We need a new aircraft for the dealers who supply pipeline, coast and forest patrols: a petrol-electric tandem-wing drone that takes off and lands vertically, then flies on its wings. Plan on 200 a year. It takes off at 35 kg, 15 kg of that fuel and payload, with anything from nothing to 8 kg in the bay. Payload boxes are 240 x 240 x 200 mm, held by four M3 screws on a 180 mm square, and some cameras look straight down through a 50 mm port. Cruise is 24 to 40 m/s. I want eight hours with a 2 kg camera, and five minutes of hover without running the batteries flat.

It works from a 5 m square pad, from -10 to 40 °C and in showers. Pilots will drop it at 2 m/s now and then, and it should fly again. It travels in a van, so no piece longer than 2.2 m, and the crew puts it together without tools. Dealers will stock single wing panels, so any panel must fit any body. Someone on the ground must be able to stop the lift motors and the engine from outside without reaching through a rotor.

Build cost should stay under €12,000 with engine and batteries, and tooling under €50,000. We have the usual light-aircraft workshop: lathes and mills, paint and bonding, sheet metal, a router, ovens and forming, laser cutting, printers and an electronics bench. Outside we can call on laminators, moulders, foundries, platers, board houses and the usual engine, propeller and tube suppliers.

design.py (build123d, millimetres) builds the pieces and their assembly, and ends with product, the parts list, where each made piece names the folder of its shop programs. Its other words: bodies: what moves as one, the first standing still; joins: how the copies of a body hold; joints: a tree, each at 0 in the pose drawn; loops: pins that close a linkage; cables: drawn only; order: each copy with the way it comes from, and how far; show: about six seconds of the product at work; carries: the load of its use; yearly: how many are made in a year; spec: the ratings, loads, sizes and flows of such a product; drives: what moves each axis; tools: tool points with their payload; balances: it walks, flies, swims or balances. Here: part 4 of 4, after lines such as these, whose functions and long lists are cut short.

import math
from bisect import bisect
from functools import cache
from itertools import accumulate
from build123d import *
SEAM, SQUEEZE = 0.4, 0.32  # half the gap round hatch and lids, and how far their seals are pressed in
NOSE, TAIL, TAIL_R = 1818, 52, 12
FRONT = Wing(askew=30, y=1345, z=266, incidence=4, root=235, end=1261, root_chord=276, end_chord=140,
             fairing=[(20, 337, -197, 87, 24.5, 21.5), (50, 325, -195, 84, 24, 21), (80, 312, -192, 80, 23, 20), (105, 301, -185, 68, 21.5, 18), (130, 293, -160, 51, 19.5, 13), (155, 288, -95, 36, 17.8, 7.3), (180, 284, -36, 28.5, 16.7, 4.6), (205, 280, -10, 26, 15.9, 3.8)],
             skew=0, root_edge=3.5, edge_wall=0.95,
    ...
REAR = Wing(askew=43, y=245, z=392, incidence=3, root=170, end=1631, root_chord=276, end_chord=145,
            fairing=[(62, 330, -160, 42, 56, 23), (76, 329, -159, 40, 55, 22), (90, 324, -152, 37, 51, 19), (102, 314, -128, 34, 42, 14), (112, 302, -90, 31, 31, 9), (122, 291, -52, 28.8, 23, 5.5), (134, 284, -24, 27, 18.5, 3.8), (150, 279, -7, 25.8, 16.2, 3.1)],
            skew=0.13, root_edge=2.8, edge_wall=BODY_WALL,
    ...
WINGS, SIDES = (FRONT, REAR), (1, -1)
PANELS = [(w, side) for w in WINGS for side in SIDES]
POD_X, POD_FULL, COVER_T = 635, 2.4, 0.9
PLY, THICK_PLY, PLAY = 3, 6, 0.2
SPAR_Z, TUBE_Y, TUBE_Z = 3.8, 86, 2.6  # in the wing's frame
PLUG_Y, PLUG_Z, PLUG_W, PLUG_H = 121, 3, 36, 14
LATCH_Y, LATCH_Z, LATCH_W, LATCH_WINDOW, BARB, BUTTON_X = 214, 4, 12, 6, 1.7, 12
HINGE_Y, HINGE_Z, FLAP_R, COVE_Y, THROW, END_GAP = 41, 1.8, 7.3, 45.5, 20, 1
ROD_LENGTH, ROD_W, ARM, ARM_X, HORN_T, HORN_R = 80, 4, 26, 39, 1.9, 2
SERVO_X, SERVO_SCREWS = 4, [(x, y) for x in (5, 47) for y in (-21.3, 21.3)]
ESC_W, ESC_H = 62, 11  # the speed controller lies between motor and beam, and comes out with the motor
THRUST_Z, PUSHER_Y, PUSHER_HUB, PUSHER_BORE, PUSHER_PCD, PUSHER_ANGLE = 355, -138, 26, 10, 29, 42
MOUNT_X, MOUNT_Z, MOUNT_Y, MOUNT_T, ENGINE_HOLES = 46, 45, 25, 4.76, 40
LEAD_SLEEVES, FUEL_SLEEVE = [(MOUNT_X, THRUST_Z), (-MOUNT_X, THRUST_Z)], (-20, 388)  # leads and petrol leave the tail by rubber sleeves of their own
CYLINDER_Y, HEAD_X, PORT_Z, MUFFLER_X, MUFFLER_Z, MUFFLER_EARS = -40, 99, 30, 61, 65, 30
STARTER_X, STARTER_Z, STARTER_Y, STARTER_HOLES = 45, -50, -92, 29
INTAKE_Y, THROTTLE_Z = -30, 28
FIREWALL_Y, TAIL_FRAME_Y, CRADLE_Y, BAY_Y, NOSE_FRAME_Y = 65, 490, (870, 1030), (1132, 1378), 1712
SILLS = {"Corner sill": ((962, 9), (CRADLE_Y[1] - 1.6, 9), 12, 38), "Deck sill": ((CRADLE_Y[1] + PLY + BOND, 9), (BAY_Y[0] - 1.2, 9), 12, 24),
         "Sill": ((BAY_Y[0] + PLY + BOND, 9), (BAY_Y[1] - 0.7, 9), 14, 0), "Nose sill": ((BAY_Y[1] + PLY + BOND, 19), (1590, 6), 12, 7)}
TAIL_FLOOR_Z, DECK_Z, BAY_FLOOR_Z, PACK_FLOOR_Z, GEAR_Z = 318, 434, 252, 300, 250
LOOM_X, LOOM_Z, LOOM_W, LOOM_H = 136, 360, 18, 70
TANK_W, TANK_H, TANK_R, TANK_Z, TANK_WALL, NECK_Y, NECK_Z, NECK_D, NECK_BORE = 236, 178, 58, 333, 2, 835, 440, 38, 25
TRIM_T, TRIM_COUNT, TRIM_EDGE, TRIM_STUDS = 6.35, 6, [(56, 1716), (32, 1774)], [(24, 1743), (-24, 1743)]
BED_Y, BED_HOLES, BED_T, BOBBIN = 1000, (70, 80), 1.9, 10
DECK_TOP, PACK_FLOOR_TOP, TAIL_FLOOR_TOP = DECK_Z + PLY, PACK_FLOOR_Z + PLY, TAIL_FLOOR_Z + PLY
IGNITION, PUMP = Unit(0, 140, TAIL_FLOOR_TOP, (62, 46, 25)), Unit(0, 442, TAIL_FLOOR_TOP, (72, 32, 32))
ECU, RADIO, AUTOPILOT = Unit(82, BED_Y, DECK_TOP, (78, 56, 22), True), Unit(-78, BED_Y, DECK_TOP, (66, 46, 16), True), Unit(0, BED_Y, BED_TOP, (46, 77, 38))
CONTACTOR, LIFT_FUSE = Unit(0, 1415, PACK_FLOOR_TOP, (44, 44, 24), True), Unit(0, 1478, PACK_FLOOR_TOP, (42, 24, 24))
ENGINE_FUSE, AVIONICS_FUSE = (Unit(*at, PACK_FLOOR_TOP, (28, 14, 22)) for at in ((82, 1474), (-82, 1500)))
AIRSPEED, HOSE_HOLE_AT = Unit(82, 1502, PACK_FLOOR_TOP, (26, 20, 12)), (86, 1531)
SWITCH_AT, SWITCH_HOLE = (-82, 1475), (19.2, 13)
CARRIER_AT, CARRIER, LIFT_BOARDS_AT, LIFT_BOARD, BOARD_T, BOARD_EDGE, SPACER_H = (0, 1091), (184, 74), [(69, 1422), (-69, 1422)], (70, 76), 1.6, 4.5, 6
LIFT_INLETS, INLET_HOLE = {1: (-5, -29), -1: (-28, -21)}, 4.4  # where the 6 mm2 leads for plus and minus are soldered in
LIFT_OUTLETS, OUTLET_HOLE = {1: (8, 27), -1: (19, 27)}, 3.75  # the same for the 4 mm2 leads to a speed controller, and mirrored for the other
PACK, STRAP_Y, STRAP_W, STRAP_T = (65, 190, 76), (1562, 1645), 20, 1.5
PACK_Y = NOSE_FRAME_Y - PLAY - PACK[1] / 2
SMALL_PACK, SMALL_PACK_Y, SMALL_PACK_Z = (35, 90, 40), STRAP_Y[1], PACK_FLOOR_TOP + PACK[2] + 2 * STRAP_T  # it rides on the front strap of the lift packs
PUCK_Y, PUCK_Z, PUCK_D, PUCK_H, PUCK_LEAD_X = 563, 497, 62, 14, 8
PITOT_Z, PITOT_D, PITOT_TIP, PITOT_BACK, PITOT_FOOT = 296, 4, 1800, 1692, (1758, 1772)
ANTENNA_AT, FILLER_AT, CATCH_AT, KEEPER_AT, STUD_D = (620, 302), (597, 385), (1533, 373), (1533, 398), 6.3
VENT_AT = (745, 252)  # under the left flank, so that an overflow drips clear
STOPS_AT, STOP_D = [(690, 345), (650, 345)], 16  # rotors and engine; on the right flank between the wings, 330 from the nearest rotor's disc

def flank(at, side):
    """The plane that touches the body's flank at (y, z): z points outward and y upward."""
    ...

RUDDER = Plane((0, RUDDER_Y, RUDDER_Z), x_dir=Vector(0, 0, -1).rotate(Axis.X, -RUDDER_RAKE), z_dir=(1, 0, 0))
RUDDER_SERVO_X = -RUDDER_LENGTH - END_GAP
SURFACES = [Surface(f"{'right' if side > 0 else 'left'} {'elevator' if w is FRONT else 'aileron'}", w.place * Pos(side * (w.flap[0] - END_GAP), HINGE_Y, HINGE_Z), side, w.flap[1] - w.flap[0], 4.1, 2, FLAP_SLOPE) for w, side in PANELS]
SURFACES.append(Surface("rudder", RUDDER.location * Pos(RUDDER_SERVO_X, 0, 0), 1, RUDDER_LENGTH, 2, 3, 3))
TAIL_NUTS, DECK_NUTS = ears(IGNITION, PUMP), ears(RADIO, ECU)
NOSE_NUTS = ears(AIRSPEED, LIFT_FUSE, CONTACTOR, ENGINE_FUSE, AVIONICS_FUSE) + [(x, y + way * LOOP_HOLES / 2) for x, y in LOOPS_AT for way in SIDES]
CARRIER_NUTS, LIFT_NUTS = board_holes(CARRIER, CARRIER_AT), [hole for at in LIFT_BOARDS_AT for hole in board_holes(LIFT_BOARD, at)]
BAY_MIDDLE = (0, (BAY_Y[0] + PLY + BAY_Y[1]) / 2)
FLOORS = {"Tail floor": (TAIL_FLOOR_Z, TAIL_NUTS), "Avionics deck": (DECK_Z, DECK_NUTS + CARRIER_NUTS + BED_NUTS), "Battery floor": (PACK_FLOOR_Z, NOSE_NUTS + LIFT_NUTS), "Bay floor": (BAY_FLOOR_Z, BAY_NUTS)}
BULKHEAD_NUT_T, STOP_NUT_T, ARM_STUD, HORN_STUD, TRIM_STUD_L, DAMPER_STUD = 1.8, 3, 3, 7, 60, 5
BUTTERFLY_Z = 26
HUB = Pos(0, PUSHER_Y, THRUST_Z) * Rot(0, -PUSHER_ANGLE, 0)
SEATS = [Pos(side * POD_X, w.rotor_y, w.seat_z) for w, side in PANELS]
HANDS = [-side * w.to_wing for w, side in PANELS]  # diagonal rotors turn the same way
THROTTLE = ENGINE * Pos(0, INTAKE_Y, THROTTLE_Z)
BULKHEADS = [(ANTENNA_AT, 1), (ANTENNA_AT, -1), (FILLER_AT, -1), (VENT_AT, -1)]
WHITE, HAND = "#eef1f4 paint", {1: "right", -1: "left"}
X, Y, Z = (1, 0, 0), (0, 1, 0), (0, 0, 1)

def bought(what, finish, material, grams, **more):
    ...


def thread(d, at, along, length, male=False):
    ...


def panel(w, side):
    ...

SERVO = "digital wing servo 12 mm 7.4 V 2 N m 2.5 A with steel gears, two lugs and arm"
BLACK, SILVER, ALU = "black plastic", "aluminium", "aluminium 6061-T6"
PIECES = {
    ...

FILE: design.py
    "Speed controller": bought("brushless speed controller 44.4 V 100 A, flat, for a motor's base", "#18181a paint", "aluminium", 100),
    "Anticlockwise rotor": bought("carbon propeller 28 x 9.2 inch CCW", "#22242a plastic", "carbon fibre", 92),
    "Clockwise rotor": bought("carbon propeller 28 x 9.2 inch CW", "#22242a plastic", "carbon fibre", 92),
    "Servo": bought(SERVO, "#18181a paint", "aluminium", 36),
    "Servo arm": bought(SERVO, "#18181a paint", "aluminium", 4, threads=[thread(3, (ARM_X, 0, -ARM), (-1, 0, 0), 3)]),
    "Pushrod": bought(f"pushrod with two ball links, {ROD_LENGTH} mm", "blackened steel", "steel", 5),
    **{name: bought(f"shoulder screw 4 x 4.2 with {length} mm of M3", "steel", "stainless steel", 1, threads=[thread(3, (0, 0, 0), (0, 0, -1), length, male=True)]) for name, length in (("Link stud", ARM_STUD), ("Horn stud", HORN_STUD))},
    "Tank cushion": bought("petrol-proof adhesive sponge strip 12 x 4 x 740", "black rubber", "foam", 4),
    "Tank pad": bought("petrol-proof adhesive sponge pad 30 x 110 x 8", "black rubber", "foam", 3),
    "Hinge bush": bought("flanged bronze bush 3 x 4.5 x 3.75", "brass", "sintered bronze", 0.4),
    "Wing plug": bought("wing plug 100 A with 8 signal pins, keyed", BLACK, "PA6-GF30", 16),
    "Wing socket": bought("wing socket 100 A with 8 signal contacts, keyed", BLACK, "PA6-GF30", 14),
    "Lift battery": bought("lithium polymer pack 22.2 V 14 Ah 25 C with protection and thermistor", "#2b2f36 plastic", "PVC", 1800),
    "Avionics battery": bought("lithium polymer pack 22.2 V 1.8 Ah 45 C with protection and thermistor", "#2b2f36 plastic", "PVC", 270),
    "Long strap": bought("hook-and-loop strap 20 x 400", "black fabric", "fabric", 9),
    "Short strap": bought("hook-and-loop strap 40 x 200 with a non-slip lining", "black fabric", "fabric", 8),
    "Strap loop": bought("footman loop for a 20 mm strap", SILVER, "aluminium", 2),
    "Contactor": bought("solid-state contactor 60 V 400 A with pre-charge and an isolated 5 V input", "#18181a paint", "aluminium", 95),
    "Stop button": bought("sealed latching stop button 16 mm, 3 A, normally closed", "#c8102e plastic", "PA6", 12, threads=[thread(STOP_D, (0, 0, 0), (0, 0, -1), 16, male=True)]),
    "Button nut": bought("panel nut M16 x 1", BLACK, "PA6", 0.5, threads=[thread(STOP_D, (0, 0, 0), Z, STOP_NUT_T)]),
    "Lift fuse": bought("bolt-down fuse 350 A 58 V in its covered holder", BLACK, "PA6-GF30", 45),
    **{f"{name} fuse": bought(f"blade fuse {amps} A 32 V in its covered holder", BLACK, "PA6", 12) for name, amps in (("Engine", 20), ("Avionics", 10))},
    "Autopilot": bought("autopilot 5 V 2 W with three inertial units", "#18181a paint", "aluminium", 105),
    "Radio": bought("telemetry radio 900 MHz 5 V 3 W", "#18181a paint", "aluminium", 60),
    "Airspeed sensor": bought("digital airspeed sensor 5 V with ram and static ports", BLACK, "ABS", 8),
    "Engine controller": bought("engine controller 22.2 V with pump, injector and starter drivers, CAN and a 150 W charge regulator", "#18181a paint", "aluminium", 160),
    "Ignition": bought("twin capacitor-discharge ignition 7.4 V, potted and shielded", SILVER, "aluminium", 120),
    "Fuel pump": bought("petrol pump 3 bar 12 W with filter and regulator", SILVER, "aluminium", 110),
    "Tank stopper": bought("expanding tank stopper 25 mm with pickup, vent and filling nipples and a level sensor 5 V", "black rubber", "rubber FKM", 34),
    **{name: bought(what, finish, "aluminium", grams, threads=[thread(STUD_D, (0, 0, 0), (0, 0, -1), 5, male=True)]) for name, what, finish, grams in
       (("Filler", "self-sealing bulkhead fuel coupling for 3 mm hose", "#2a4f9e paint", 4), ("Vent", "bulkhead vent spout for 3 mm hose", SILVER, 2))},
    "Satellite antenna": bought("satellite receiver puck 5 V with compass", "#3a4256 plastic", "ABS", 45),
    "Rod antenna": bought("swivel antenna 900 MHz on an SMA bulkhead socket", BLACK, "ABS", 20, threads=[thread(STUD_D, (0, 0, 0), (0, 0, -1), 6, male=True)]),
    "Bulkhead nut": bought("thin nut 1/4-36", "brass", "brass", 0.4, threads=[thread(STUD_D, (0, 0, 0), Z, BULKHEAD_NUT_T)]),
    "Cable sleeve": bought("flanged rubber cable sleeve for an 18 mm hole", "black rubber", "rubber NBR", 3),
    "Pitot tube": bought("pitot-static tube 4 mm", "steel", "stainless steel", 7),
    "Draw latch": bought("miniature draw latch", "steel", "stainless steel", 8),
    "Keeper": bought("keeper for a miniature draw latch", "steel", "stainless steel", 2),
    "Isolator": bought("silicone isolator bush 9 x 13 x 8", "black rubber", "silicone", 1.3),
    "Damper": bought("silicone bobbin mount 10 x 10 M3, stud and socket", "#3f6fb5 rubber", "silicone", 2, threads=[thread(3, (0, 0, 0), (0, 0, -1), DAMPER_STUD, male=True), thread(3, (0, 0, BOBBIN), (0, 0, -1), 4.8)]),
    "Tee nut": bought("tee nut M5 x 5.5", "zinc steel", "steel", 2, threads=[thread(5, (0, 0, -5.5), Z, 6.7)]),
    "Floor nut": bought("tee nut M3 for 3 mm plywood", "zinc steel", "steel", 0.7, threads=[thread(3, (0, 0, 0.2 - PLY), Z, PLY + 0.8)]),
    "Firewall washer": bought("large washer 5.3 x 15 x 1.2", "zinc steel", "steel", 1.5),
    "Board spacer": bought("nylon spacer 6 x 3.2 x 6", "white plastic", "PA6", 0.2),
    "Insert": {"bought": "INSERT M4x8"}, "Switch": {"bought": "SWITCH rocker"}, "Rudder pin": {"bought": "ISO2338 3x16"}, "Lock nut": {"bought": "ISO10511 M3"}, "Lid screw": {"bought": "TAPPING 2.2x6.5"},
    "Leg screw": {"bought": "ISO7380 M5x35"}, "Damper screw": {"bought": "ISO7380 M3x6"}, "Wave washer": {"bought": "DIN137 M4"},
    "Servo screw": {"bought": "TAPPING 2.2x6.5"}, "Trim stud": {"bought": f"ROD M5x{TRIM_STUD_L}"}, "Wing nut": {"bought": "DIN315 M5"},
    # Every screw that has no lock nut or wave washer and goes into metal is set with medium threadlocker
    **{f"{name} screw": {"bought": f"ISO4762 {size}", "finish": "blackened steel"} for name, size in
       {"Motor": "M4x20", "Rotor": "M3x25", "Mount": "M5x60", "Engine": "M5x16", "Starter": "M3x25", "Flange": "M4x10", "Pusher": "M5x40", "Board": "M3x12", "Ear": "M3x6", "Autopilot": "M3x10"}.items()},
}

# ---------------------------------------------------------------- joins, joints and order

def of(name, first=1, count=1):
    return [f"{name}-{k}" for k in range(first, first + count)]


def set_of(name, number, count):
    """The copies that belong to the unit of this number."""
    return of(name, count * (number - 1) + 1, count)


def named(*names):
    """Copies by name; a name alone is the first copy."""
    return [n if n[-1].isdigit() else f"{n}-1" for name in names for n in ([name] if isinstance(name, str) else name)]


def join(how, one, *others):
    return [[a, b, how] for a in named(one) for b in named(*others)]


def put(names, way=None, travel=40, **more):
    step = {"put": [names] if names[0] == "@" else named(names), **more}
    return {**step, "from": list(Vector(way).normalized()), "travel": travel} if way else step


def group(name, steps, way=None, travel=40, **more):
    return [{"group": name, "steps": steps}, put("@" + name, way, travel, **more)]


def direction(place, axis):
    return tuple(Plane(place).from_local_coords(axis) - place.position)


def back(way):
    return tuple(-v for v in way)


UP, UNDERSIDE, AHEAD, BEHIND, RIGHT, LEFT = Z, back(Z), Y, back(Y), X, back(X)
FRONT_SHELLS, REAR_SHELLS, STRIPS, HATCH, FIN = ([f"{part} {hand}" for hand in HAND.values()] for part in ("Front shell", "Rear shell", "Joint strip", "Hatch", "Upper fin"))
STRAPS = of("Long strap", 1, 2)
FLOOR_NUTS = {floor: of("Floor nut", last - len(places) + 1, len(places)) for (floor, (_, places)), last in zip(FLOORS.items(), accumulate(len(places) for _, places in FLOORS.values()))}
BODIES, JOINTS, LOOPS, DRIVES = {"airframe": []}, [], [], []
JOINS = [
    # Skins are joined lying in female jigs. Their seams are taped: inside on body, hatch and tail lid, and under the paint on wings, pods and fins; the tape isn't drawn
    # The paint is petrol-proof polyurethane, and lines the body too. Sleeves and tubes are bonded on one jig, so that panels interchange, and drilled for the lock pins on it
    *(j for halves in (FRONT_SHELLS, REAR_SHELLS, HATCH, FIN) for j in join("glue", *halves)),
    *join("glue", FRONT_SHELLS, "Rear cradle", "Front cradle", "Rear bay wall", "Front bay wall", "Nose frame", "Trim shelf", "Pitot foot", "Hatch seal"),
    *join("glue", REAR_SHELLS, "Firewall", "Tail frame", "Upper fin rib", "Lower fin rib", "Servo rib", "Fin post", "Fin strut", "Shoe", "Puck foot", "Lid seal"),
    *join("glue", of("Tail web", 1, 2), "Firewall", "Tail frame", "Tail floor", "Fin strut", "Rear spar sleeve", "Rear tube sleeve"),
    *join("glue", of("Nose web", 1, 2), "Front bay wall", "Battery floor", "Leg plate", "Front spar sleeve", "Front tube sleeve"),
    *(j for strip, *shells in zip(STRIPS, FRONT_SHELLS, REAR_SHELLS) for j in join("glue", strip, shells, "Joint frame")),
    *join("glue", "Avionics deck", "Rear cradle", "Front cradle", "Rear bay wall"), *join("glue", "Bay floor", "Rear bay wall", "Front bay wall"),
    *join("glue", "Battery floor", "Front bay wall", "Nose frame"), *join("glue", "Nose frame", "Trim shelf"), *join("glue", "Pitot tube", "Nose frame", "Pitot foot"),
    *join("glue", HATCH, "Rear hoop", "Middle hoop", "Front hoop", "Hatch tongue"), *join("glue", FIN, "Fin spar", "Lid tongue", "Lid block"), *join("glue", "Lid block", "Fin spar"),
    *join("glue", "Firewall", "Lid bracket", of("Firewall washer", 1, 4)), *join("press", "Firewall", of("Cable sleeve", 1, 3)),
    # Inserts are melted in, and tee nuts bite with prongs that aren't drawn
    *join("press", "Lid bracket", of("Insert", 1, 2)), *join("press", "Firewall", of("Tee nut", 1, 4)), *join("press", "Trim shelf", of("Tee nut", 5, 2)), *(j for floor, nuts in FLOOR_NUTS.items() for j in join("press", floor, nuts)),
    *join("glue", ["Fin post", "Fin strut"], "Upper fin rib", "Lower fin rib"), *join("glue", "Fin strut", "Servo rib", "Shoe"), *join("glue", "Servo rib", "Servo frame-5"),
    *join("glue", "Upper fin rib", "Hinge bush-9"), *join("glue", "Lower fin rib", "Hinge bush-10"),
    *join("glue", "Rudder", of("Rudder pin", 1, 2), "Horn-5"), *join("glue", "Puck foot", "Satellite antenna"), *join("glue", "Rear shell left", "Filler", "Vent"), *join("glue", "Rear shell right", of("Stop button", 1, 2)),
    *join("press", "Tank", "Tank stopper"),  # its own screw swells it in the neck
    *join("glue", "Rear cradle", "Tank cushion-1"), *join("glue", "Front cradle", "Tank cushion-2"), *join("glue", "Joint frame", "Tank pad-1"), *join("glue", "Rear bay wall", "Tank pad-2"),
    *join("snap", "Battery floor", "Switch"),
    *join("glue", "Battery floor", of("Chock", 1, 2)), *join("glue", "Middle hoop", of("Chock", 3, 2)),
    *join("tie", STRAPS, of("Lift battery", 1, 2)), *join("sew", STRAPS[1], "Short strap"), *join("tie", "Short strap", "Avionics battery"),  # closed by hook and loop
    *(j for k, strap in enumerate(STRAPS, 1) for j in join("tie", strap, set_of("Strap loop", k, 2))),
]
for k in (1, 2):
    JOINS += [*join("glue", FRONT_SHELLS[k - 1], f"Draw latch-{k}", [f"{sill}-{k}" for sill in SILLS]), *join("glue", HATCH[k - 1], f"Keeper-{k}"), *join("glue", REAR_SHELLS[k - 1], f"Rod antenna-{k}")]


def hinge(name, on, copies_, place, axis, **more):
    BODIES[name] = named(*copies_)
    JOINTS.append({"name": name, "type": "hinge", "on": on, "moves": name, "at": list(place.position), "axis": list(direction(place, axis)), **more})


def drive(joint, fixed, moving, rated, peak, speed):
    DRIVES.append({"joint": joint, "by": named(fixed, moving), "rated": rated, "peak": peak, "speed": speed, "brake": False})


def linkage(n, surface):
    """Joints of a control surface with its servo; returns the steps that fit the servo."""
    s, arm_stud, horn_stud = SURFACES[n - 1], f"Link stud-{n}", f"Horn stud-{n}"
    hinge(s.name, "airframe", [*surface, f"Horn-{n}", horn_stud, f"Lock nut-{n}"], s.hinge, X, range=[-THROW, THROW])
    hinge(f"{s.name} servo", "airframe", [f"Servo arm-{n}", arm_stud], s.arm, X)
    hinge(f"{s.name} rod", s.name, [f"Pushrod-{n}"], s.rod, X)
    LOOPS.append({"between": [f"{s.name} rod", f"{s.name} servo"], "at": list(s.studs[0].position), "axis": list(direction(s.hinge, X))})
    drive(s.name, f"Servo-{n}", f"Servo arm-{n}", 1.2, 2, 400)
    below, outward = direction(s.servo, UNDERSIDE), direction(s.servo, X)
    return [put([f"Servo-{n}", f"Servo arm-{n}"], below), put(set_of("Servo screw", n, 2), below, 12), put(f"Servo lid-{n}", below), put(set_of("Lid screw", n, 4), below, 12),
            put(f"Pushrod-{n}", below), put([arm_stud, horn_stud], outward, 14), put(f"Lock nut-{n}", back(outward), 10)]


def rotor_name(n):
    return f"{'Anticlockwise' if HANDS[n - 1] > 0 else 'Clockwise'} rotor-{(n + 1) // 2}"


def wing_steps(n):
    """Joins and joints of a panel; returns the steps that build it, latch it on and pin it. The bonded tip shuts the flap in; servo, motor and controller unscrew."""
    (w, side), k = PANELS[n - 1], 2 - n % 2
    own = lambda part: f"{w.name} {part}-{k}"
    rib, name, out, top = {letter: own(f"rib {letter}") for letter in w.ribs}, panel(w, side), (side, 0, 0), direction(w.place, Z)
    skins, shells, tubes = [f"{name} lower skin", f"{name} upper skin"], [f"{name} inner pod shell", f"{name} outer pod shell"], [own("spar"), own("torque tube")]
    bushes, pins, stub, latch, frame = set_of("Hinge bush", n, 2), set_of("Hinge pin", n, 2), own("stub rib"), f"Wing latch-{n}", f"Servo frame-{n}"
    fillings, lugs = [f"{name} inner filling", f"{name} outer filling"], of("Hinge lug", 1 + sum(v.hinges for v, _ in PANELS[:n - 1]), w.hinges)
    doubler = [own("tube doubler")] if w is REAR else []
    JOINS.extend([*join("glue", *skins), *join("glue", skins, rib.values(), own("web"), fillings), *join("glue", tubes, [rib[letter] for letter in "ACD"], own("pod beam"), fillings), *join("glue", tubes[1], rib["G"], f"{name} tip"),
                  *join("glue", [tubes[0], *(doubler or tubes[1:])], rib["E"]), *join("glue", doubler, tubes[1], fillings[1]),
                  *join("glue", own("pod beam"), rib["C"], rib["D"]), *join("glue", rib["A"], f"Wing plug-{n}", latch), *join("glue", rib["E"], bushes[0], frame), *join("glue", f"{name} tip", rib["G"], bushes[1]), *join("glue", own("web"), lugs),
                  *join("glue", *shells), *join("glue", shells, skins[1], own("pod cover")), *join("glue", own("pod former"), shells, own("pod beam")), *join("glue", own("flap tube"), own("flap"), pins), *join("glue", own("flap"), f"Horn-{n}"),
                  *join("glue", stub, f"{w.name} shell {HAND[side]}", f"{w.name} spar sleeve", f"{w.name} tube sleeve", f"Wing socket-{n}"), *join("snap", latch, stub), *join("snap", f"Lock pin-{n}", f"{w.name} tube sleeve")])
    hinge(f"{name.lower()} rotor", "airframe", [f"Motor bell-{n}", rotor_name(n), f"Rotor plate-{n}", set_of("Rotor screw", n, 4)], SEATS[n - 1], (0, 0, HANDS[n - 1]))
    drive(f"{name.lower()} rotor", f"Motor stator-{n}", f"Motor bell-{n}", 3, 5.5, 32000)
    return [*group(f"{name} root", [put(stub), put(f"Wing socket-{n}", back(out))], out), *group(f"{name} panel", [
        put(tubes), *group(f"{name} root rib", [put(rib["A"]), put(f"Wing plug-{n}", out), put(latch, path=[list(Vector(top) * (BARB + 0.5)), [side * 20, 0, 0]])], back(out), w.root + 60),
        *(put(part, out, w.end) for part in (rib["C"], own("pod beam"), rib["D"], *doubler)),
        *group(f"{name} servo rib", [put(rib["E"]), put([bushes[0], frame], out)], out, w.end), put(rib["G"], out), put(own("web"), out, 800),
        put(skins[0], back(top), 120), put(skins[1], top, 120), put(fillings, in_place="poured"), put(own("pod former"), (0, -w.to_wing, 0)),
        put(shells[0], (-side, -0.25 * w.to_wing, 0), 130), put(shells[1], out, 120), put(own("pod cover"), UP),
        put(f"Speed controller-{n}", UNDERSIDE, 60), put([f"Motor stator-{n}", f"Motor bell-{n}"], UNDERSIDE, 60), put(set_of("Motor screw", n, 4), UP, 70),
        *group(f"{name} flap", [put(own("flap")), put(lugs, direction(w.place, Y)), put(own("flap tube"), out, 800), put(pins[0], back(out)), put(pins[1], out), put(f"Horn-{n}", back(top))], out, 800),
        *group(f"{name} tip", [put(f"{name} tip"), put(bushes[1], back(out))], out), *linkage(n, [own("flap"), own("flap tube"), pins]),
        put(rotor_name(n), UNDERSIDE), put(f"Rotor plate-{n}", UNDERSIDE), put(set_of("Rotor screw", n, 4), UNDERSIDE)], out, w.root + 20), put(f"Lock pin-{n}", top, 30)]


def with_nuts(floor):
    return [put(floor), put(FLOOR_NUTS[floor], UNDERSIDE, 10)]


def bolted(units, first, count, way=UP):
    return [put(units, way, 160), put(of("Ear screw", first, count), UP, 20)]


def board_steps(boards, first, count):
    return [put(of("Board spacer", first, count), UP, 10), put(boards, UP), put(of("Board screw", first, count), UP, 20)]


def bulkhead(name, k):
    """A fitting that is bedded in sealant on the flank, and its nut inside."""
    at, side = BULKHEADS[k - 1]
    return [square_on(name, at, side), put(f"Bulkhead nut-{k}", tuple(-flank(at, side).z_dir), 12)]


def stop_button(k):
    outward = flank(STOPS_AT[k - 1], 1).z_dir
    return [put(f"Stop button-{k}", tuple(outward)), put(f"Button nut-{k}", tuple(-outward), 30)]


def square_on(name, at, side):
    return put(name, tuple(flank(at, side).z_dir), 20)


def hook_on(k, side):
    plane = flank(CATCH_AT, side)
    return put(f"Draw latch-{k}", path=[list(plane.z_dir * 2.6), list(plane.y_dir * 3.5), list(plane.z_dir * 20)])


DOWN_THE_HINGE = tuple(RUDDER.x_dir)
ORDER = [
    put("Avionics deck"), put("Rear cradle", BEHIND, 120), put("Front cradle", AHEAD, 120), put(of("Tank cushion", 1, 2), in_place="wound"), put(FLOOR_NUTS["Avionics deck"], UNDERSIDE, 10),
    *group("rear bay wall", [put("Rear bay wall"), put("Tank pad-2", BEHIND)], AHEAD), *group("tank", [put("Tank"), put("Tank stopper", UP)], BEHIND, 340),
    *group("joint", [put("Joint frame"), put(STRIPS[0], RIGHT, 170), put(STRIPS[1], LEFT, 170), put("Tank pad-1", AHEAD)], BEHIND, 60), *group("bay floor", with_nuts("Bay floor"), AHEAD),
    *group("nose", [put("Leg plate"), put("Nose web-1", RIGHT), put("Nose web-2", LEFT), *group("battery floor", [*with_nuts("Battery floor"), put(of("Chock", 1, 2), UP)], UP), put("Front bay wall", BEHIND),
                    *group("nose frame", [put("Nose frame"), put("Pitot tube", BEHIND, 100), *group("trim shelf", [put("Trim shelf"), put(of("Tee nut", 5, 2), UNDERSIDE, 10), put(of("Trim stud", 1, 2), UP)], AHEAD)], AHEAD),
                    put(["Front spar sleeve", "Front tube sleeve"], RIGHT, 320)], AHEAD),
    put("Front shell right", RIGHT, 260), put("Front shell left", LEFT, 260), *(put([f"{sill}-{k}" for sill in SILLS], (-side, 0, 0.3), 60) for k, side in enumerate(SIDES, 1)), put("Pitot foot", AHEAD, 50),
    *group("right flank", [put("Rear shell right"), *bulkhead("Rod antenna-1", 1), *(step for k in (1, 2) for step in stop_button(k))], RIGHT, 200),
    *group("tail", [*with_nuts("Tail floor"), put("Tail web-1", RIGHT), put("Fin strut", LEFT), put("Tail web-2", LEFT),
                    *group("firewall", [put("Firewall"), put(of("Tee nut", 1, 4), AHEAD), put(of("Firewall washer", 1, 4), BEHIND), *group("bracket", [put("Lid bracket"), put(of("Insert", 1, 2), UP)], AHEAD)], BEHIND),
                    put("Tail frame", AHEAD), put(["Rear spar sleeve", "Rear tube sleeve"], RIGHT, 260)], LEFT, 200),
    *group("rudder servo", [put("Servo rib"), put("Servo frame-5", DOWN_THE_HINGE)], LEFT),
    *group("lower fin", [put("Upper fin rib"), put(["Hinge bush-9", "Fin post"], DOWN_THE_HINGE),
                         *group("rudder", [put("Rudder"), put("Rudder pin-1", back(DOWN_THE_HINGE)), put("Rudder pin-2", DOWN_THE_HINGE), put("Horn-5", LEFT)], DOWN_THE_HINGE),
                         *group("heel", [put("Lower fin rib"), put("Hinge bush-10", back(DOWN_THE_HINGE))], DOWN_THE_HINGE)], LEFT),
    *group("left flank", [put("Rear shell left"), *bulkhead("Rod antenna-2", 2), *bulkhead("Filler", 3), *bulkhead("Vent", 4)], LEFT, 200), put("Shoe", UNDERSIDE), *linkage(5, ["Rudder", of("Rudder pin", 1, 2)]),
    put(of("Leg pillar", 1, 4), UNDERSIDE), put("Leg bow", UNDERSIDE), put(of("Leg screw", 1, 4), UNDERSIDE),
    put("Puck foot", UP), put("Satellite antenna", UP), put(of("Cable sleeve", 1, 3), BEHIND), put(of("Stand-off", 1, 4), BEHIND),
    *group("engine", [put(["Engine", "Crankshaft", "Starter ring", "Starter bracket", *of("Plug cap", 1, 2)]), put("Engine plate", AHEAD), put(of("Engine screw", 1, 4), AHEAD),
                      put(of("Isolator", 1, 4), BEHIND, 12), put(of("Isolator", 5, 4), AHEAD, 12)], BEHIND),
    put(of("Cup washer", 1, 4), BEHIND, 10), put(of("Mount screw", 1, 4), BEHIND, 62),
    put("Starter motor", path=[[0, 6, 0], [0, 0, -60]]), put("Starter gearbox", (0.5, 0, -1)), put(of("Starter screw", 1, 2), BEHIND, 28),
    put(["Throttle body", "Butterfly"], UP, 70), put(of("Flange screw", 5, 2), UP, 12), put(of("Muffler", 1, 2), UP, 70), put(of("Flange screw", 1, 4), UP, 12),
    put("Pusher", BEHIND), put("Pusher washer", BEHIND), put(of("Pusher screw", 1, 4), BEHIND, 45),
    # The equipment goes into the closed hull through the two openings, as it does in service
    *bolted(["Ignition", "Fuel pump"], 1, len(TAIL_NUTS)), put("Radio", UP, 160), *bolted("Engine controller", len(TAIL_NUTS) + 1, len(DECK_NUTS), (-0.3, 0, 1)), *board_steps("Carrier board", 1, len(CARRIER_NUTS)), put(of("Damper", 1, 4), UP, 10),
    *group("autopilot", [put("Autopilot bed"), put("Autopilot", UP), put(of("Autopilot screw", 1, 2), UP, 20), put(of("Lock nut", 6, 2), UNDERSIDE, 10)], UP, 120), put(of("Damper screw", 1, 4), UP, 10),
    *bolted(["Airspeed sensor", "Lift fuse", "Contactor", "Engine fuse", "Avionics fuse", *of("Strap loop", 1, 4)], len(TAIL_NUTS + DECK_NUTS) + 1, len(NOSE_NUTS)),
    *board_steps(of("Lift board", 1, 2), len(CARRIER_NUTS) + 1, len(LIFT_NUTS)), put("Switch", UP, 25),
    *(step for n in range(1, 5) for step in wing_steps(n)),
    *(put(plate, UP, 120) for plate in of("Trim plate", 1, TRIM_COUNT)), put(of("Wing nut", 1, 2), UP, 30), put(["Hatch seal", "Lid seal"], in_place="poured"),
    put("Lift battery-1", UP, 200), put("Lift battery-2", UP, 200), put(STRAPS, in_place="threaded"), put("Avionics battery", UP, 100), put("Short strap", in_place="wound"),
    *group("tail lid", [put(FIN[0]), put("Lid tongue", LEFT, 70), *group("lid block", [put("Lid block"), put(of("Wave washer", 1, 2), UP, 15), put("Fin spar", UP, 30)], LEFT, 70), put(FIN[1], LEFT, 70)], path=[[0, -16, 0], [0, 0, 80]]), put(of("Thumb screw", 1, 2), UP, 30),
    *group("hatch", [put(HATCH[0]), put(["Rear hoop", "Middle hoop", "Front hoop"], LEFT, 170), put(of("Chock", 3, 2), UNDERSIDE), put("Hatch tongue", LEFT), put(HATCH[1], LEFT, 170), square_on("Keeper-1", KEEPER_AT, 1), square_on("Keeper-2", KEEPER_AT, -1)],
           path=[[0, 18, 0], [0, 0, 180]]), hook_on(1, 1), hook_on(2, -1),
]
hinge("pusher", "airframe", ["Crankshaft", "Starter ring", "Pusher", "Pusher washer", of("Pusher screw", 1, 4)], HUB, BEHIND)
hinge("throttle", "airframe", ["Butterfly"], THROTTLE * Pos(0, 0, BUTTERFLY_Z), X, range=[0, 80])
drive("pusher", "Engine", "Crankshaft", 5, 6, 45000)
drive("throttle", "Throttle body", "Butterfly", 0.3, 0.6, 400)


# ---------------------------------------------------------------- cables and hoses

def lead(d, finish, *points):
    """A cable along straight legs, with its corners rounded. Signal, sensor, pump and ignition cables hold several cores."""
    points = [Vector(p) for p in points]
    legs = [b - a for a, b in zip(points, points[1:])]
    stops = [(points[0], legs[0])]
    for k, (corner, a, b) in enumerate(zip(points[1:], legs, legs[1:])):
        reach = min(max(4 * d * math.tan(math.radians(a.get_angle(b)) / 2), 3), a.length * (0.48 if k else 0.95), b.length * (0.48 if k < len(legs) - 2 else 0.95))
        stops += [(corner - a.normalized() * reach, a), (corner + b.normalized() * reach, b)]
    return {"d": d, "finish": finish, "through": [["airframe", [round(v, 1) for v in at], [round(v, 3) for v in way.normalized()]] for at, way in stops + [(points[-1], legs[-1])]]}


RED, DARK, SIGNAL, HOSE = "#c0281e rubber", "black rubber", "#7d8288 plastic", "#d9c65a rubber"
POWER_D, BOARD_D, PACK_D, SIGNAL_D, CORE_D, HOSE_D = 3.5, 5.2, 7.5, 3, 1.4, 5  # 4 mm2 in PTFE, to pass over the spar; 6 and 16 mm2 in silicone
CORES = [(DARK, -CORE_D), (RED, 0), (SIGNAL, CORE_D)]  # a servo's three cores, side by side
LANES = {1: (RED, 8), -1: (DARK, 3), 0: (SIGNAL, -3)}  # plus, minus and signals: colour, and place across a wing plug
CARRIER_TOP, LIFT_TOP = (z + SPACER_H + BOARD_T for z in (DECK_TOP, PACK_FLOOR_TOP))
# Sockets on the boards (x, y)
CARRIER_ROW, SENSE_SOCKET = 31, (19, -31)
FRONT_SOCKETS = {"pack": -74, "left wing": -42, "payload": -18, "contactor": 12, "lift board": 25, "airspeed": 42, "right wing": 66}
REAR_SOCKETS = {"radio": -76, "left wing": -62, "autopilot": -30, "rudder": 12, "fuel level": 24, "stops": 38, "engine": 55, "right wing": 73}


def from_carrier(sockets, name, z, x=0):
    """A lead's first two points: its socket, and the place above where it turns."""
    at = (sockets[name] + x, CARRIER_AT[1] + (CARRIER_ROW if sockets is FRONT_SOCKETS else -CARRIER_ROW))
    return (*at, CARRIER_TOP), (*at, z)


def from_lift_board(side, at, z):
    centre = LIFT_BOARDS_AT[side < 0]
    return [(centre[0] + at[0], centre[1] + at[1], height) for height in (LIFT_TOP, z)]


def past_bay(side, lane):
    """From the deck down past its edge, through the rear bay wall's loom hole, and forward to the nose between the payload and the flank."""
    x, y, z = side * (LOOM_X - 4), 1110 - 6 * lane, 386 - 5 * lane
    return [(x, y, 458), (x, y, z), (side * 124, 1384, z)]


def over_tank(x, z):
    """From the carrier board aft, beside the autopilot."""
    return [(x, 1035, z), (x, 900, z), (x, 700, z - 14)]


def panel_cables(n):
    """From the boards to a wing's socket, and from its plug to speed controller, motor and servo."""
    (w, side), cables = PANELS[n - 1], []
    on = lambda x, y, z: w.point(side * x, y, z)
    pod_ = lambda x, y, z: (side * (POD_X + x), w.rotor_y + w.to_wing * y, w.seat_z + z)
    for pole, (finish, lane) in LANES.items():
        d, y, x = POWER_D if pole else SIGNAL_D, PLUG_Y - w.to_wing * lane, (12 - 13 * (1 + pole) if pole else 0)
        socket_ = [on(w.root - 48, y, PLUG_Z), on(w.root - SEAM - 16, y, PLUG_Z)]
        outlet = pole and (-side * w.to_wing * LIFT_OUTLETS[pole][0], LIFT_OUTLETS[pole][1])
        if w is FRONT and pole:
            way = [*from_lift_board(side, outlet, 342 + 3 * pole), (side * 118, on(0, y, 0)[1], 336 + 3 * pole), on(124, y, PLUG_Z)]
        elif w is FRONT:
            way = [*from_carrier(FRONT_SOCKETS, f"{HAND[side]} wing", 474), *past_bay(side, 0), (side * 126, 1450, 335), on(138, y, PLUG_Z)]
        else:
            z = LOOM_Z - 10 + 3 * pole
            way = ([*from_lift_board(side, outlet, 356 + 3 * pole), (side * 125, 1420, z), (side * 125, 1370, z), (side * (LOOM_X - 2), 1160, z), (side * (LOOM_X - 2), 780, z)] if pole else
                   [*from_carrier(REAR_SOCKETS, f"{HAND[side]} wing", 476), *over_tank(side * 54, 476)])
            z = z if pole else LOOM_Z + 10
            way += [*[(side * (88 + 4 * pole), 700, z + 20)] * abs(pole), (side * (88 + 4 * pole), 520, z), (side * (88 + 4 * pole), 420, z + 6), (side * (94 + 2 * pole), on(0, y, 0)[1], 392)]
        over = [(w.spar_y - 9, 16.8), (w.spar_y + 7, 16.8), (w.spar_y + 42, 5)] if w is FRONT else [(TUBE_Y + 8, 12.2), (TUBE_Y - 6, 11.7), (TUBE_Y - 30, 3)]
        cables += [lead(d, finish, *way, *socket_),
                   lead(d, finish, on(w.root + 16, y, PLUG_Z), on(POD_X + x - 14, y, PLUG_Z), *(on(POD_X + x, *at) for at in over), pod_(x, 82, 22), pod_(x, 52, ESC_H / 2), pod_(x, ESC_W / 2, ESC_H / 2))]
    cables += [lead(3, DARK, pod_(x, -ESC_W / 2, 9), pod_(x, -40, 9), pod_(x, -40, 0)) for x in (-6, 0, 6)]
    y, rib = PLUG_Y + w.to_wing * 8, w.ribs["E"]
    return cables + [lead(CORE_D, finish, on(w.root + 16, y, PLUG_Z + k), on(w.ribs["D"] + 6, y, PLUG_Z + k), on(rib - 6, PLUG_Y, k - 1), on(rib + PLY + SERVO_X, PLUG_Y, k - 1)) for finish, k in CORES]


def to_tail(lane):
    """From the engine controller aft over the tank, and between the tail webs."""
    x, z = 6 * lane - 22, 16
    return [ECU.face(-1, x, z), (ECU.x + x, 700, DECK_TOP + z), (12 + 6 * lane, 505, 372), (12 + 6 * lane, 300, 366)]


def through_tail(x, z):
    """Two points of a lead that leaves by a hole in the firewall, x and z from the crankshaft."""
    return (x, FIREWALL_Y + 25, THRUST_Z + z), (x, TAIL - 15, THRUST_Z + z)


def onto(unit, x, y, z):
    """A lead's last two points: the place above a unit where it turns, and the unit's top."""
    return (unit.x + x, unit.y + y, z), (unit.x + x, unit.y + y, unit.z + unit.size[2])


def from_small_pack(x):
    return [(x, y, SMALL_PACK_Z + 17) for y in (SMALL_PACK_Y - SMALL_PACK[1] / 2, PACK_BACK)]


def to_switch(way):
    """Round the floor's edge to a tab of the main switch."""
    x, y = SWITCH_AT
    return [(-115, y + way * 2 + 8, 335), (-115, y + way * 2 + 8, 289), (x - 3.9, y + way * 2, 289)]


def inboard(at, side, depth):
    return [tuple(flank(at, side).from_local_coords((0, 0, -z))) for z in (depth + 22, depth)]


def to_airspeed(k):
    """Under the battery floor, and up to a port of the sensor."""
    x, y = HOSE_HOLE_AT[0] + 2.5 * k, HOSE_HOLE_AT[1]
    return [(58, 1672 + 3 * k, 291), (64 + 2 * k, 1650, 290), (x, y + 24, 289), (x, y, 289), (x, y, 312), AIRSPEED.face(1, x - AIRSPEED.x, 9)]


PACK_BACK, PACK_POLE_Z, NIPPLE_Z = PACK_Y - PACK[1] / 2, PACK_FLOOR_TOP + 62, NECK_Z + 18
RUDDER_LOOM = [*from_carrier(REAR_SOCKETS, "rudder", 494), (-44, 1040, 480), (-44, 900, 470), (-44, 700, 447), (-22, 505, 370), (-22, 380, 360), (0, 330, 292),
               *(RUDDER.from_local_coords((RUDDER_SERVO_X + x, ROD_LENGTH, -1)) for x in (-45, SERVO_X))]
STARTER_LOOM = [*to_tail(4), (42, 175, 349), *through_tail(MOUNT_X - 0.5, -4), (STARTER_X, 0, 322), (STARTER_X, -18, THRUST_Z + STARTER_Z), (STARTER_X, STARTER_Y + 56, THRUST_Z + STARTER_Z)]
CABLES = [
    *(cable for n in range(1, 5) for cable in panel_cables(n)),
    # The lift packs' link through fuse and contactor, and their outer poles to both lift boards
    lead(PACK_D, RED, (12, PACK_BACK, PACK_POLE_Z), *onto(LIFT_FUSE, 12, 0, PACK_POLE_Z)), lead(PACK_D, RED, LIFT_FUSE.face(-1, 12, 16), CONTACTOR.face(1, 12, 16)),
    lead(PACK_D, RED, (-12, PACK_BACK, PACK_POLE_Z), *onto(CONTACTOR, -12, 10, PACK_POLE_Z)),
    *(lead(BOARD_D, LANES[pole][0], (pole * (40 + 4 * pole * side), PACK_BACK, PACK_POLE_Z), (pole * (40 + 4 * pole * side), 1490, PACK_POLE_Z), (side * 38, 1442, 378 + 6 * pole), *from_lift_board(side, LIFT_INLETS[pole], 378 + 6 * pole)[::-1])
      for pole in SIDES for side in SIDES),
    # Avionics pack through its fuse and the main switch to the carrier board, and through the engine's fuse to the engine controller
    lead(2.5, RED, *from_small_pack(-12), *onto(AVIONICS_FUSE, 6, 0, 380)), lead(2.5, RED, *onto(AVIONICS_FUSE, -8, 0, 340)[::-1], *to_switch(1)),
    lead(2.5, RED, *from_carrier(FRONT_SOCKETS, "pack", 470, 2.5), *past_bay(-1, 1), *to_switch(-1)),
    lead(2.5, DARK, *from_carrier(FRONT_SOCKETS, "pack", 466, -2.5), *past_bay(-1, 2), (-80, 1450, 396), *from_small_pack(-6)[::-1]),
    lead(POWER_D, RED, *from_small_pack(12), *onto(ENGINE_FUSE, -8, 0, 385)),
    *(lead(POWER_D, finish, ECU.face(1, 4 * lane, 15), (ECU.x + 4 * lane, 1090 - 6 * lane, 456), *past_bay(1, lane), *end)
      for finish, lane, end in ((RED, 5, onto(ENGINE_FUSE, 8, 0, 362)), (DARK, 4, [(80, 1450, 396), *from_small_pack(6)[::-1]]))),
    # The two stop buttons, and the contactor's input
    *(lead(SIGNAL_D, RED, *from_carrier(REAR_SOCKETS, "stops", 470, 2.5 * k), *over_tank(45 + 2 * k, 470)[:2], (45 + 2 * k, 770, 460), *inboard(at, 1, 28)) for k, at in zip(SIDES, STOPS_AT)),
    lead(SIGNAL_D, SIGNAL, *from_carrier(FRONT_SOCKETS, "contactor", 486), *past_bay(1, 3), (100, 1400, 366), *onto(CONTACTOR, 10, -10, 360)),
    # Autopilot, radio, antennas and sensors
    lead(4, SIGNAL, *from_carrier(REAR_SOCKETS, "autopilot", 474, 14), AUTOPILOT.face(1, -16, 25)),
    lead(SIGNAL_D, SIGNAL, *from_carrier(REAR_SOCKETS, "radio", 472), *onto(RADIO, 8, 20, 472)),
    *(lead(2.5, DARK, RADIO.face(-1, side * 14, 11), (RADIO.x + side * 14, 740, 446), (side * 70, 640, 325), *inboard(ANTENNA_AT, side, 6)) for side in SIDES),
    lead(SIGNAL_D, DARK, (PUCK_LEAD_X, PUCK_Y, PUCK_Z), (PUCK_LEAD_X, PUCK_Y, 466), (26, 760, 470), (26, 900, 470), AUTOPILOT.face(-1, 14, 21)),
    lead(SIGNAL_D, SIGNAL, *from_carrier(FRONT_SOCKETS, "airspeed", 478), *past_bay(1, 1), (104, 1460, 372), *onto(AIRSPEED, 6, 0, 350)),
    lead(SIGNAL_D, SIGNAL, *from_carrier(FRONT_SOCKETS, "lift board", 482), *past_bay(1, 2), (112, 1398, 345), *from_lift_board(1, SENSE_SOCKET, 338)[::-1]),
    lead(SIGNAL_D, SIGNAL, *from_lift_board(1, (SENSE_SOCKET[0] - 3, SENSE_SOCKET[1]), 334), (60, 1386, 334), (-30, 1386, 334), *from_lift_board(-1, SENSE_SOCKET, 334)[::-1]),
    lead(SIGNAL_D, SIGNAL, *from_carrier(REAR_SOCKETS, "fuel level", 480), *over_tank(38, 480)[:2], (0, NECK_Y + 8, 474), (0, NECK_Y + 8, NECK_Z + 16)),
    # Ram and static pressure from the pitot tube
    lead(3, "clear", (0, PITOT_BACK, PITOT_Z), (0, 1678, 294), *to_airspeed(-1)), lead(3, "clear", (8, PITOT_BACK + 12, PITOT_Z), (28, PITOT_BACK + 10, 295), *to_airspeed(1)),
    # Rudder servo, engine controller, pump, ignition, starter, throttle, sensors and alternator
    *(lead(CORE_D, finish, *(Vector(at) + (k, 0, 0) for at in RUDDER_LOOM)) for finish, k in CORES),
    lead(4, SIGNAL, *from_carrier(REAR_SOCKETS, "engine", 480), *onto(ECU, -16, 20, 480)),
    lead(SIGNAL_D, RED, *to_tail(0)[:3], PUMP.face(1, 12, 22)), lead(SIGNAL_D, RED, *to_tail(2), IGNITION.face(1, 16, 16)),
    *(lead(5, "steel", IGNITION.face(-1, side * 20, 18), (side * 26, 108, 345), *through_tail(side * (MOUNT_X + 3.8), 1), (side * (HEAD_X + 25), 14, THRUST_Z), (side * (HEAD_X + 25), CYLINDER_Y + 20, THRUST_Z)) for side in SIDES),
    *(lead(3, LANES[pole][0], *(Vector(at) + (1.6 * pole, 0, 0) for at in STARTER_LOOM)) for pole in SIDES),
    lead(4, DARK, *to_tail(1), (-42, 175, 351), *through_tail(2 - MOUNT_X, -3.5), (-40, 0, 358), (-26, 3, 388), (17, 4, 402), (17, INTAKE_Y + 12, 404)),
    lead(3, DARK, *to_tail(3), (38, 170, 360), *through_tail(MOUNT_X - 4.4, 0.2), (40, 4, 348), (30, CYLINDER_Y + 32, 342)),
    lead(4, DARK, *to_tail(5), (44, 170, 366), *through_tail(MOUNT_X - 0.8, 4.3), (45, 2, THRUST_Z + 4), (24.6, 2, THRUST_Z + 4)),
    # Petrol from the filler to the tank, and from its weighted pickup through the pump to the injector; the vent rises above the tank, and ends under the body
    lead(HOSE_D, HOSE, (0, NECK_Y - 8, NIPPLE_Z), (0, NECK_Y - 8, 480), (-50, 780, 462), (-94, 690, 440), (-98, 640, 410), *inboard(FILLER_AT, -1, 10)),
    lead(HOSE_D, HOSE, (7, NECK_Y, NECK_Z - 20), (7, NECK_Y, 300), (0, 960, TANK_Z - TANK_H / 2 + 7)),
    lead(HOSE_D, HOSE, (7, NECK_Y, NIPPLE_Z), (7, NECK_Y, 494), (-8, 770, 484), (-8, 520, 352), PUMP.face(1, -6, 22)),
    lead(HOSE_D, DARK, PUMP.face(-1, -6, 22), (-14, 300, 366), (FUEL_SLEEVE[0], 200, FUEL_SLEEVE[1]), (FUEL_SLEEVE[0], 38, FUEL_SLEEVE[1]), (-24, 43, 470), (-20, 7, 470), (-15, INTAKE_Y + 26, THRUST_Z + THROTTLE_Z + 42)),
    lead(HOSE_D, HOSE, (-7, NECK_Y, NIPPLE_Z), (-7, NECK_Y, 506), (-56, 812, 488), (-76, 765, 455), (-70, 745, 330), *inboard(VENT_AT, -1, 10)),
]

ROTORS = [f"{panel(w, side).lower()} rotor" for w, side in PANELS]


def flight(rotors, pusher, throttle, pitch, roll, yaw, seconds):
    surfaces = dict(zip((s.name for s in SURFACES), (pitch, pitch, roll, -roll, yaw)))
    return {"move": {**{name: 360 * rotors for name in ROTORS}, "pusher": 360 * pusher, "throttle": throttle, **surfaces}, "seconds": seconds, "steady": True}

product = {
    "name": "Petrol-electric tandem-wing VTOL drone", "yearly": 200, "pieces": PIECES, "bodies": BODIES, "joins": JOINS, "joints": JOINTS, "loops": LOOPS, "drives": DRIVES, "order": ORDER,
    # Rails and what they feed:
    #   44.4 V, 120 A in hover, 320 A peak (150 N a rotor, 1.75 times the weight): two lift packs, linked in series through a 350 A fuse and a 400 A contactor;
    #     a lift board for each side, with shunts and an 80 A fuse for each rotor; a red and a black lead through each 100 A wing plug
    #     to a 100 A speed controller, and three phase leads to its motor, which is braked by shorting them and needs no encoder
    #   22.2 V, 8 A peak: avionics pack, 10 A fuse, main switch, carrier board, and from there 2 A to the payload's socket; 15 A from the pack through a 20 A fuse to the engine controller,
    #     which drives starter, pump and injector and, once the engine runs, charges the pack from the alternator by the same two leads: 150 W against about 40 W of load
    #   7.4 V, four converters of 5 A on the carrier board: right elevator with left aileron, and left elevator with right aileron (2.5 A a servo at stall, each behind a 3 A fuse);
    #     the rudder; and the ignition with the throttle servo and the controller's enable
    #   5 V, 2 A: two converters on the carrier board, each behind a diode; autopilot, radio, airspeed sensor, level sensor, satellite receiver
    # Stops: one button opens the contactor's input, and the other the ignition's supply; the autopilot cuts both as well, by radio or on a fault, and both are off until it switches them on
    # Signals: the autopilot's ribbon to the carrier board; from there throttle pulses to the speed controllers, pulses to the servos, serial lines to radio and payload, I2C to the airspeed sensor,
    #   start and throttle to the engine controller and its CAN back (speed, head heat, fuel flow, charge), the fuel level, the avionics pack's voltage, and voltage and mean current from the two lift boards
    # Leads end in keyed plugs, hoses are petrol-proof and clipped on, and both are tied at each frame; plugs, clips and ties aren't drawn
    "cables": CABLES,
    # Balance: the neutral point lies at y = 957, and the tank's middle at 964, so that fuel doesn't shift it. As drawn, with an empty bay and six trim plates, it balances at y = 964;
    # one plate comes out for each 0.7 kg in the bay, so that none is left from 4.2 kg on, and with 8 kg it balances at y = 996 to 1003
    "tools": [{"on": "Bay floor-1", "at": [*BAY_MIDDLE, BAY_FLOOR_Z + 100], "payload_kg": 8}], "balances": True, "carries": [{"on": ["Bay floor-1"], "newtons": 80}],
    "show": [flight(3, 1, 0, 0, 0, 0, 1.5), flight(6, 4, 80, THROW, 0, 0, 1.5), flight(7, 7, 60, -10, THROW, THROW, 1.2), flight(7, 10, 60, -10, -THROW, -THROW, 1.2), flight(8, 12, 0, 0, 0, 0, 1)],
    "spec": {"size": [3744, 2022, 696], "grams": 20000, "volts": 44.4},  # 35 kg at take-off, less 15 kg of fuel and payload
}
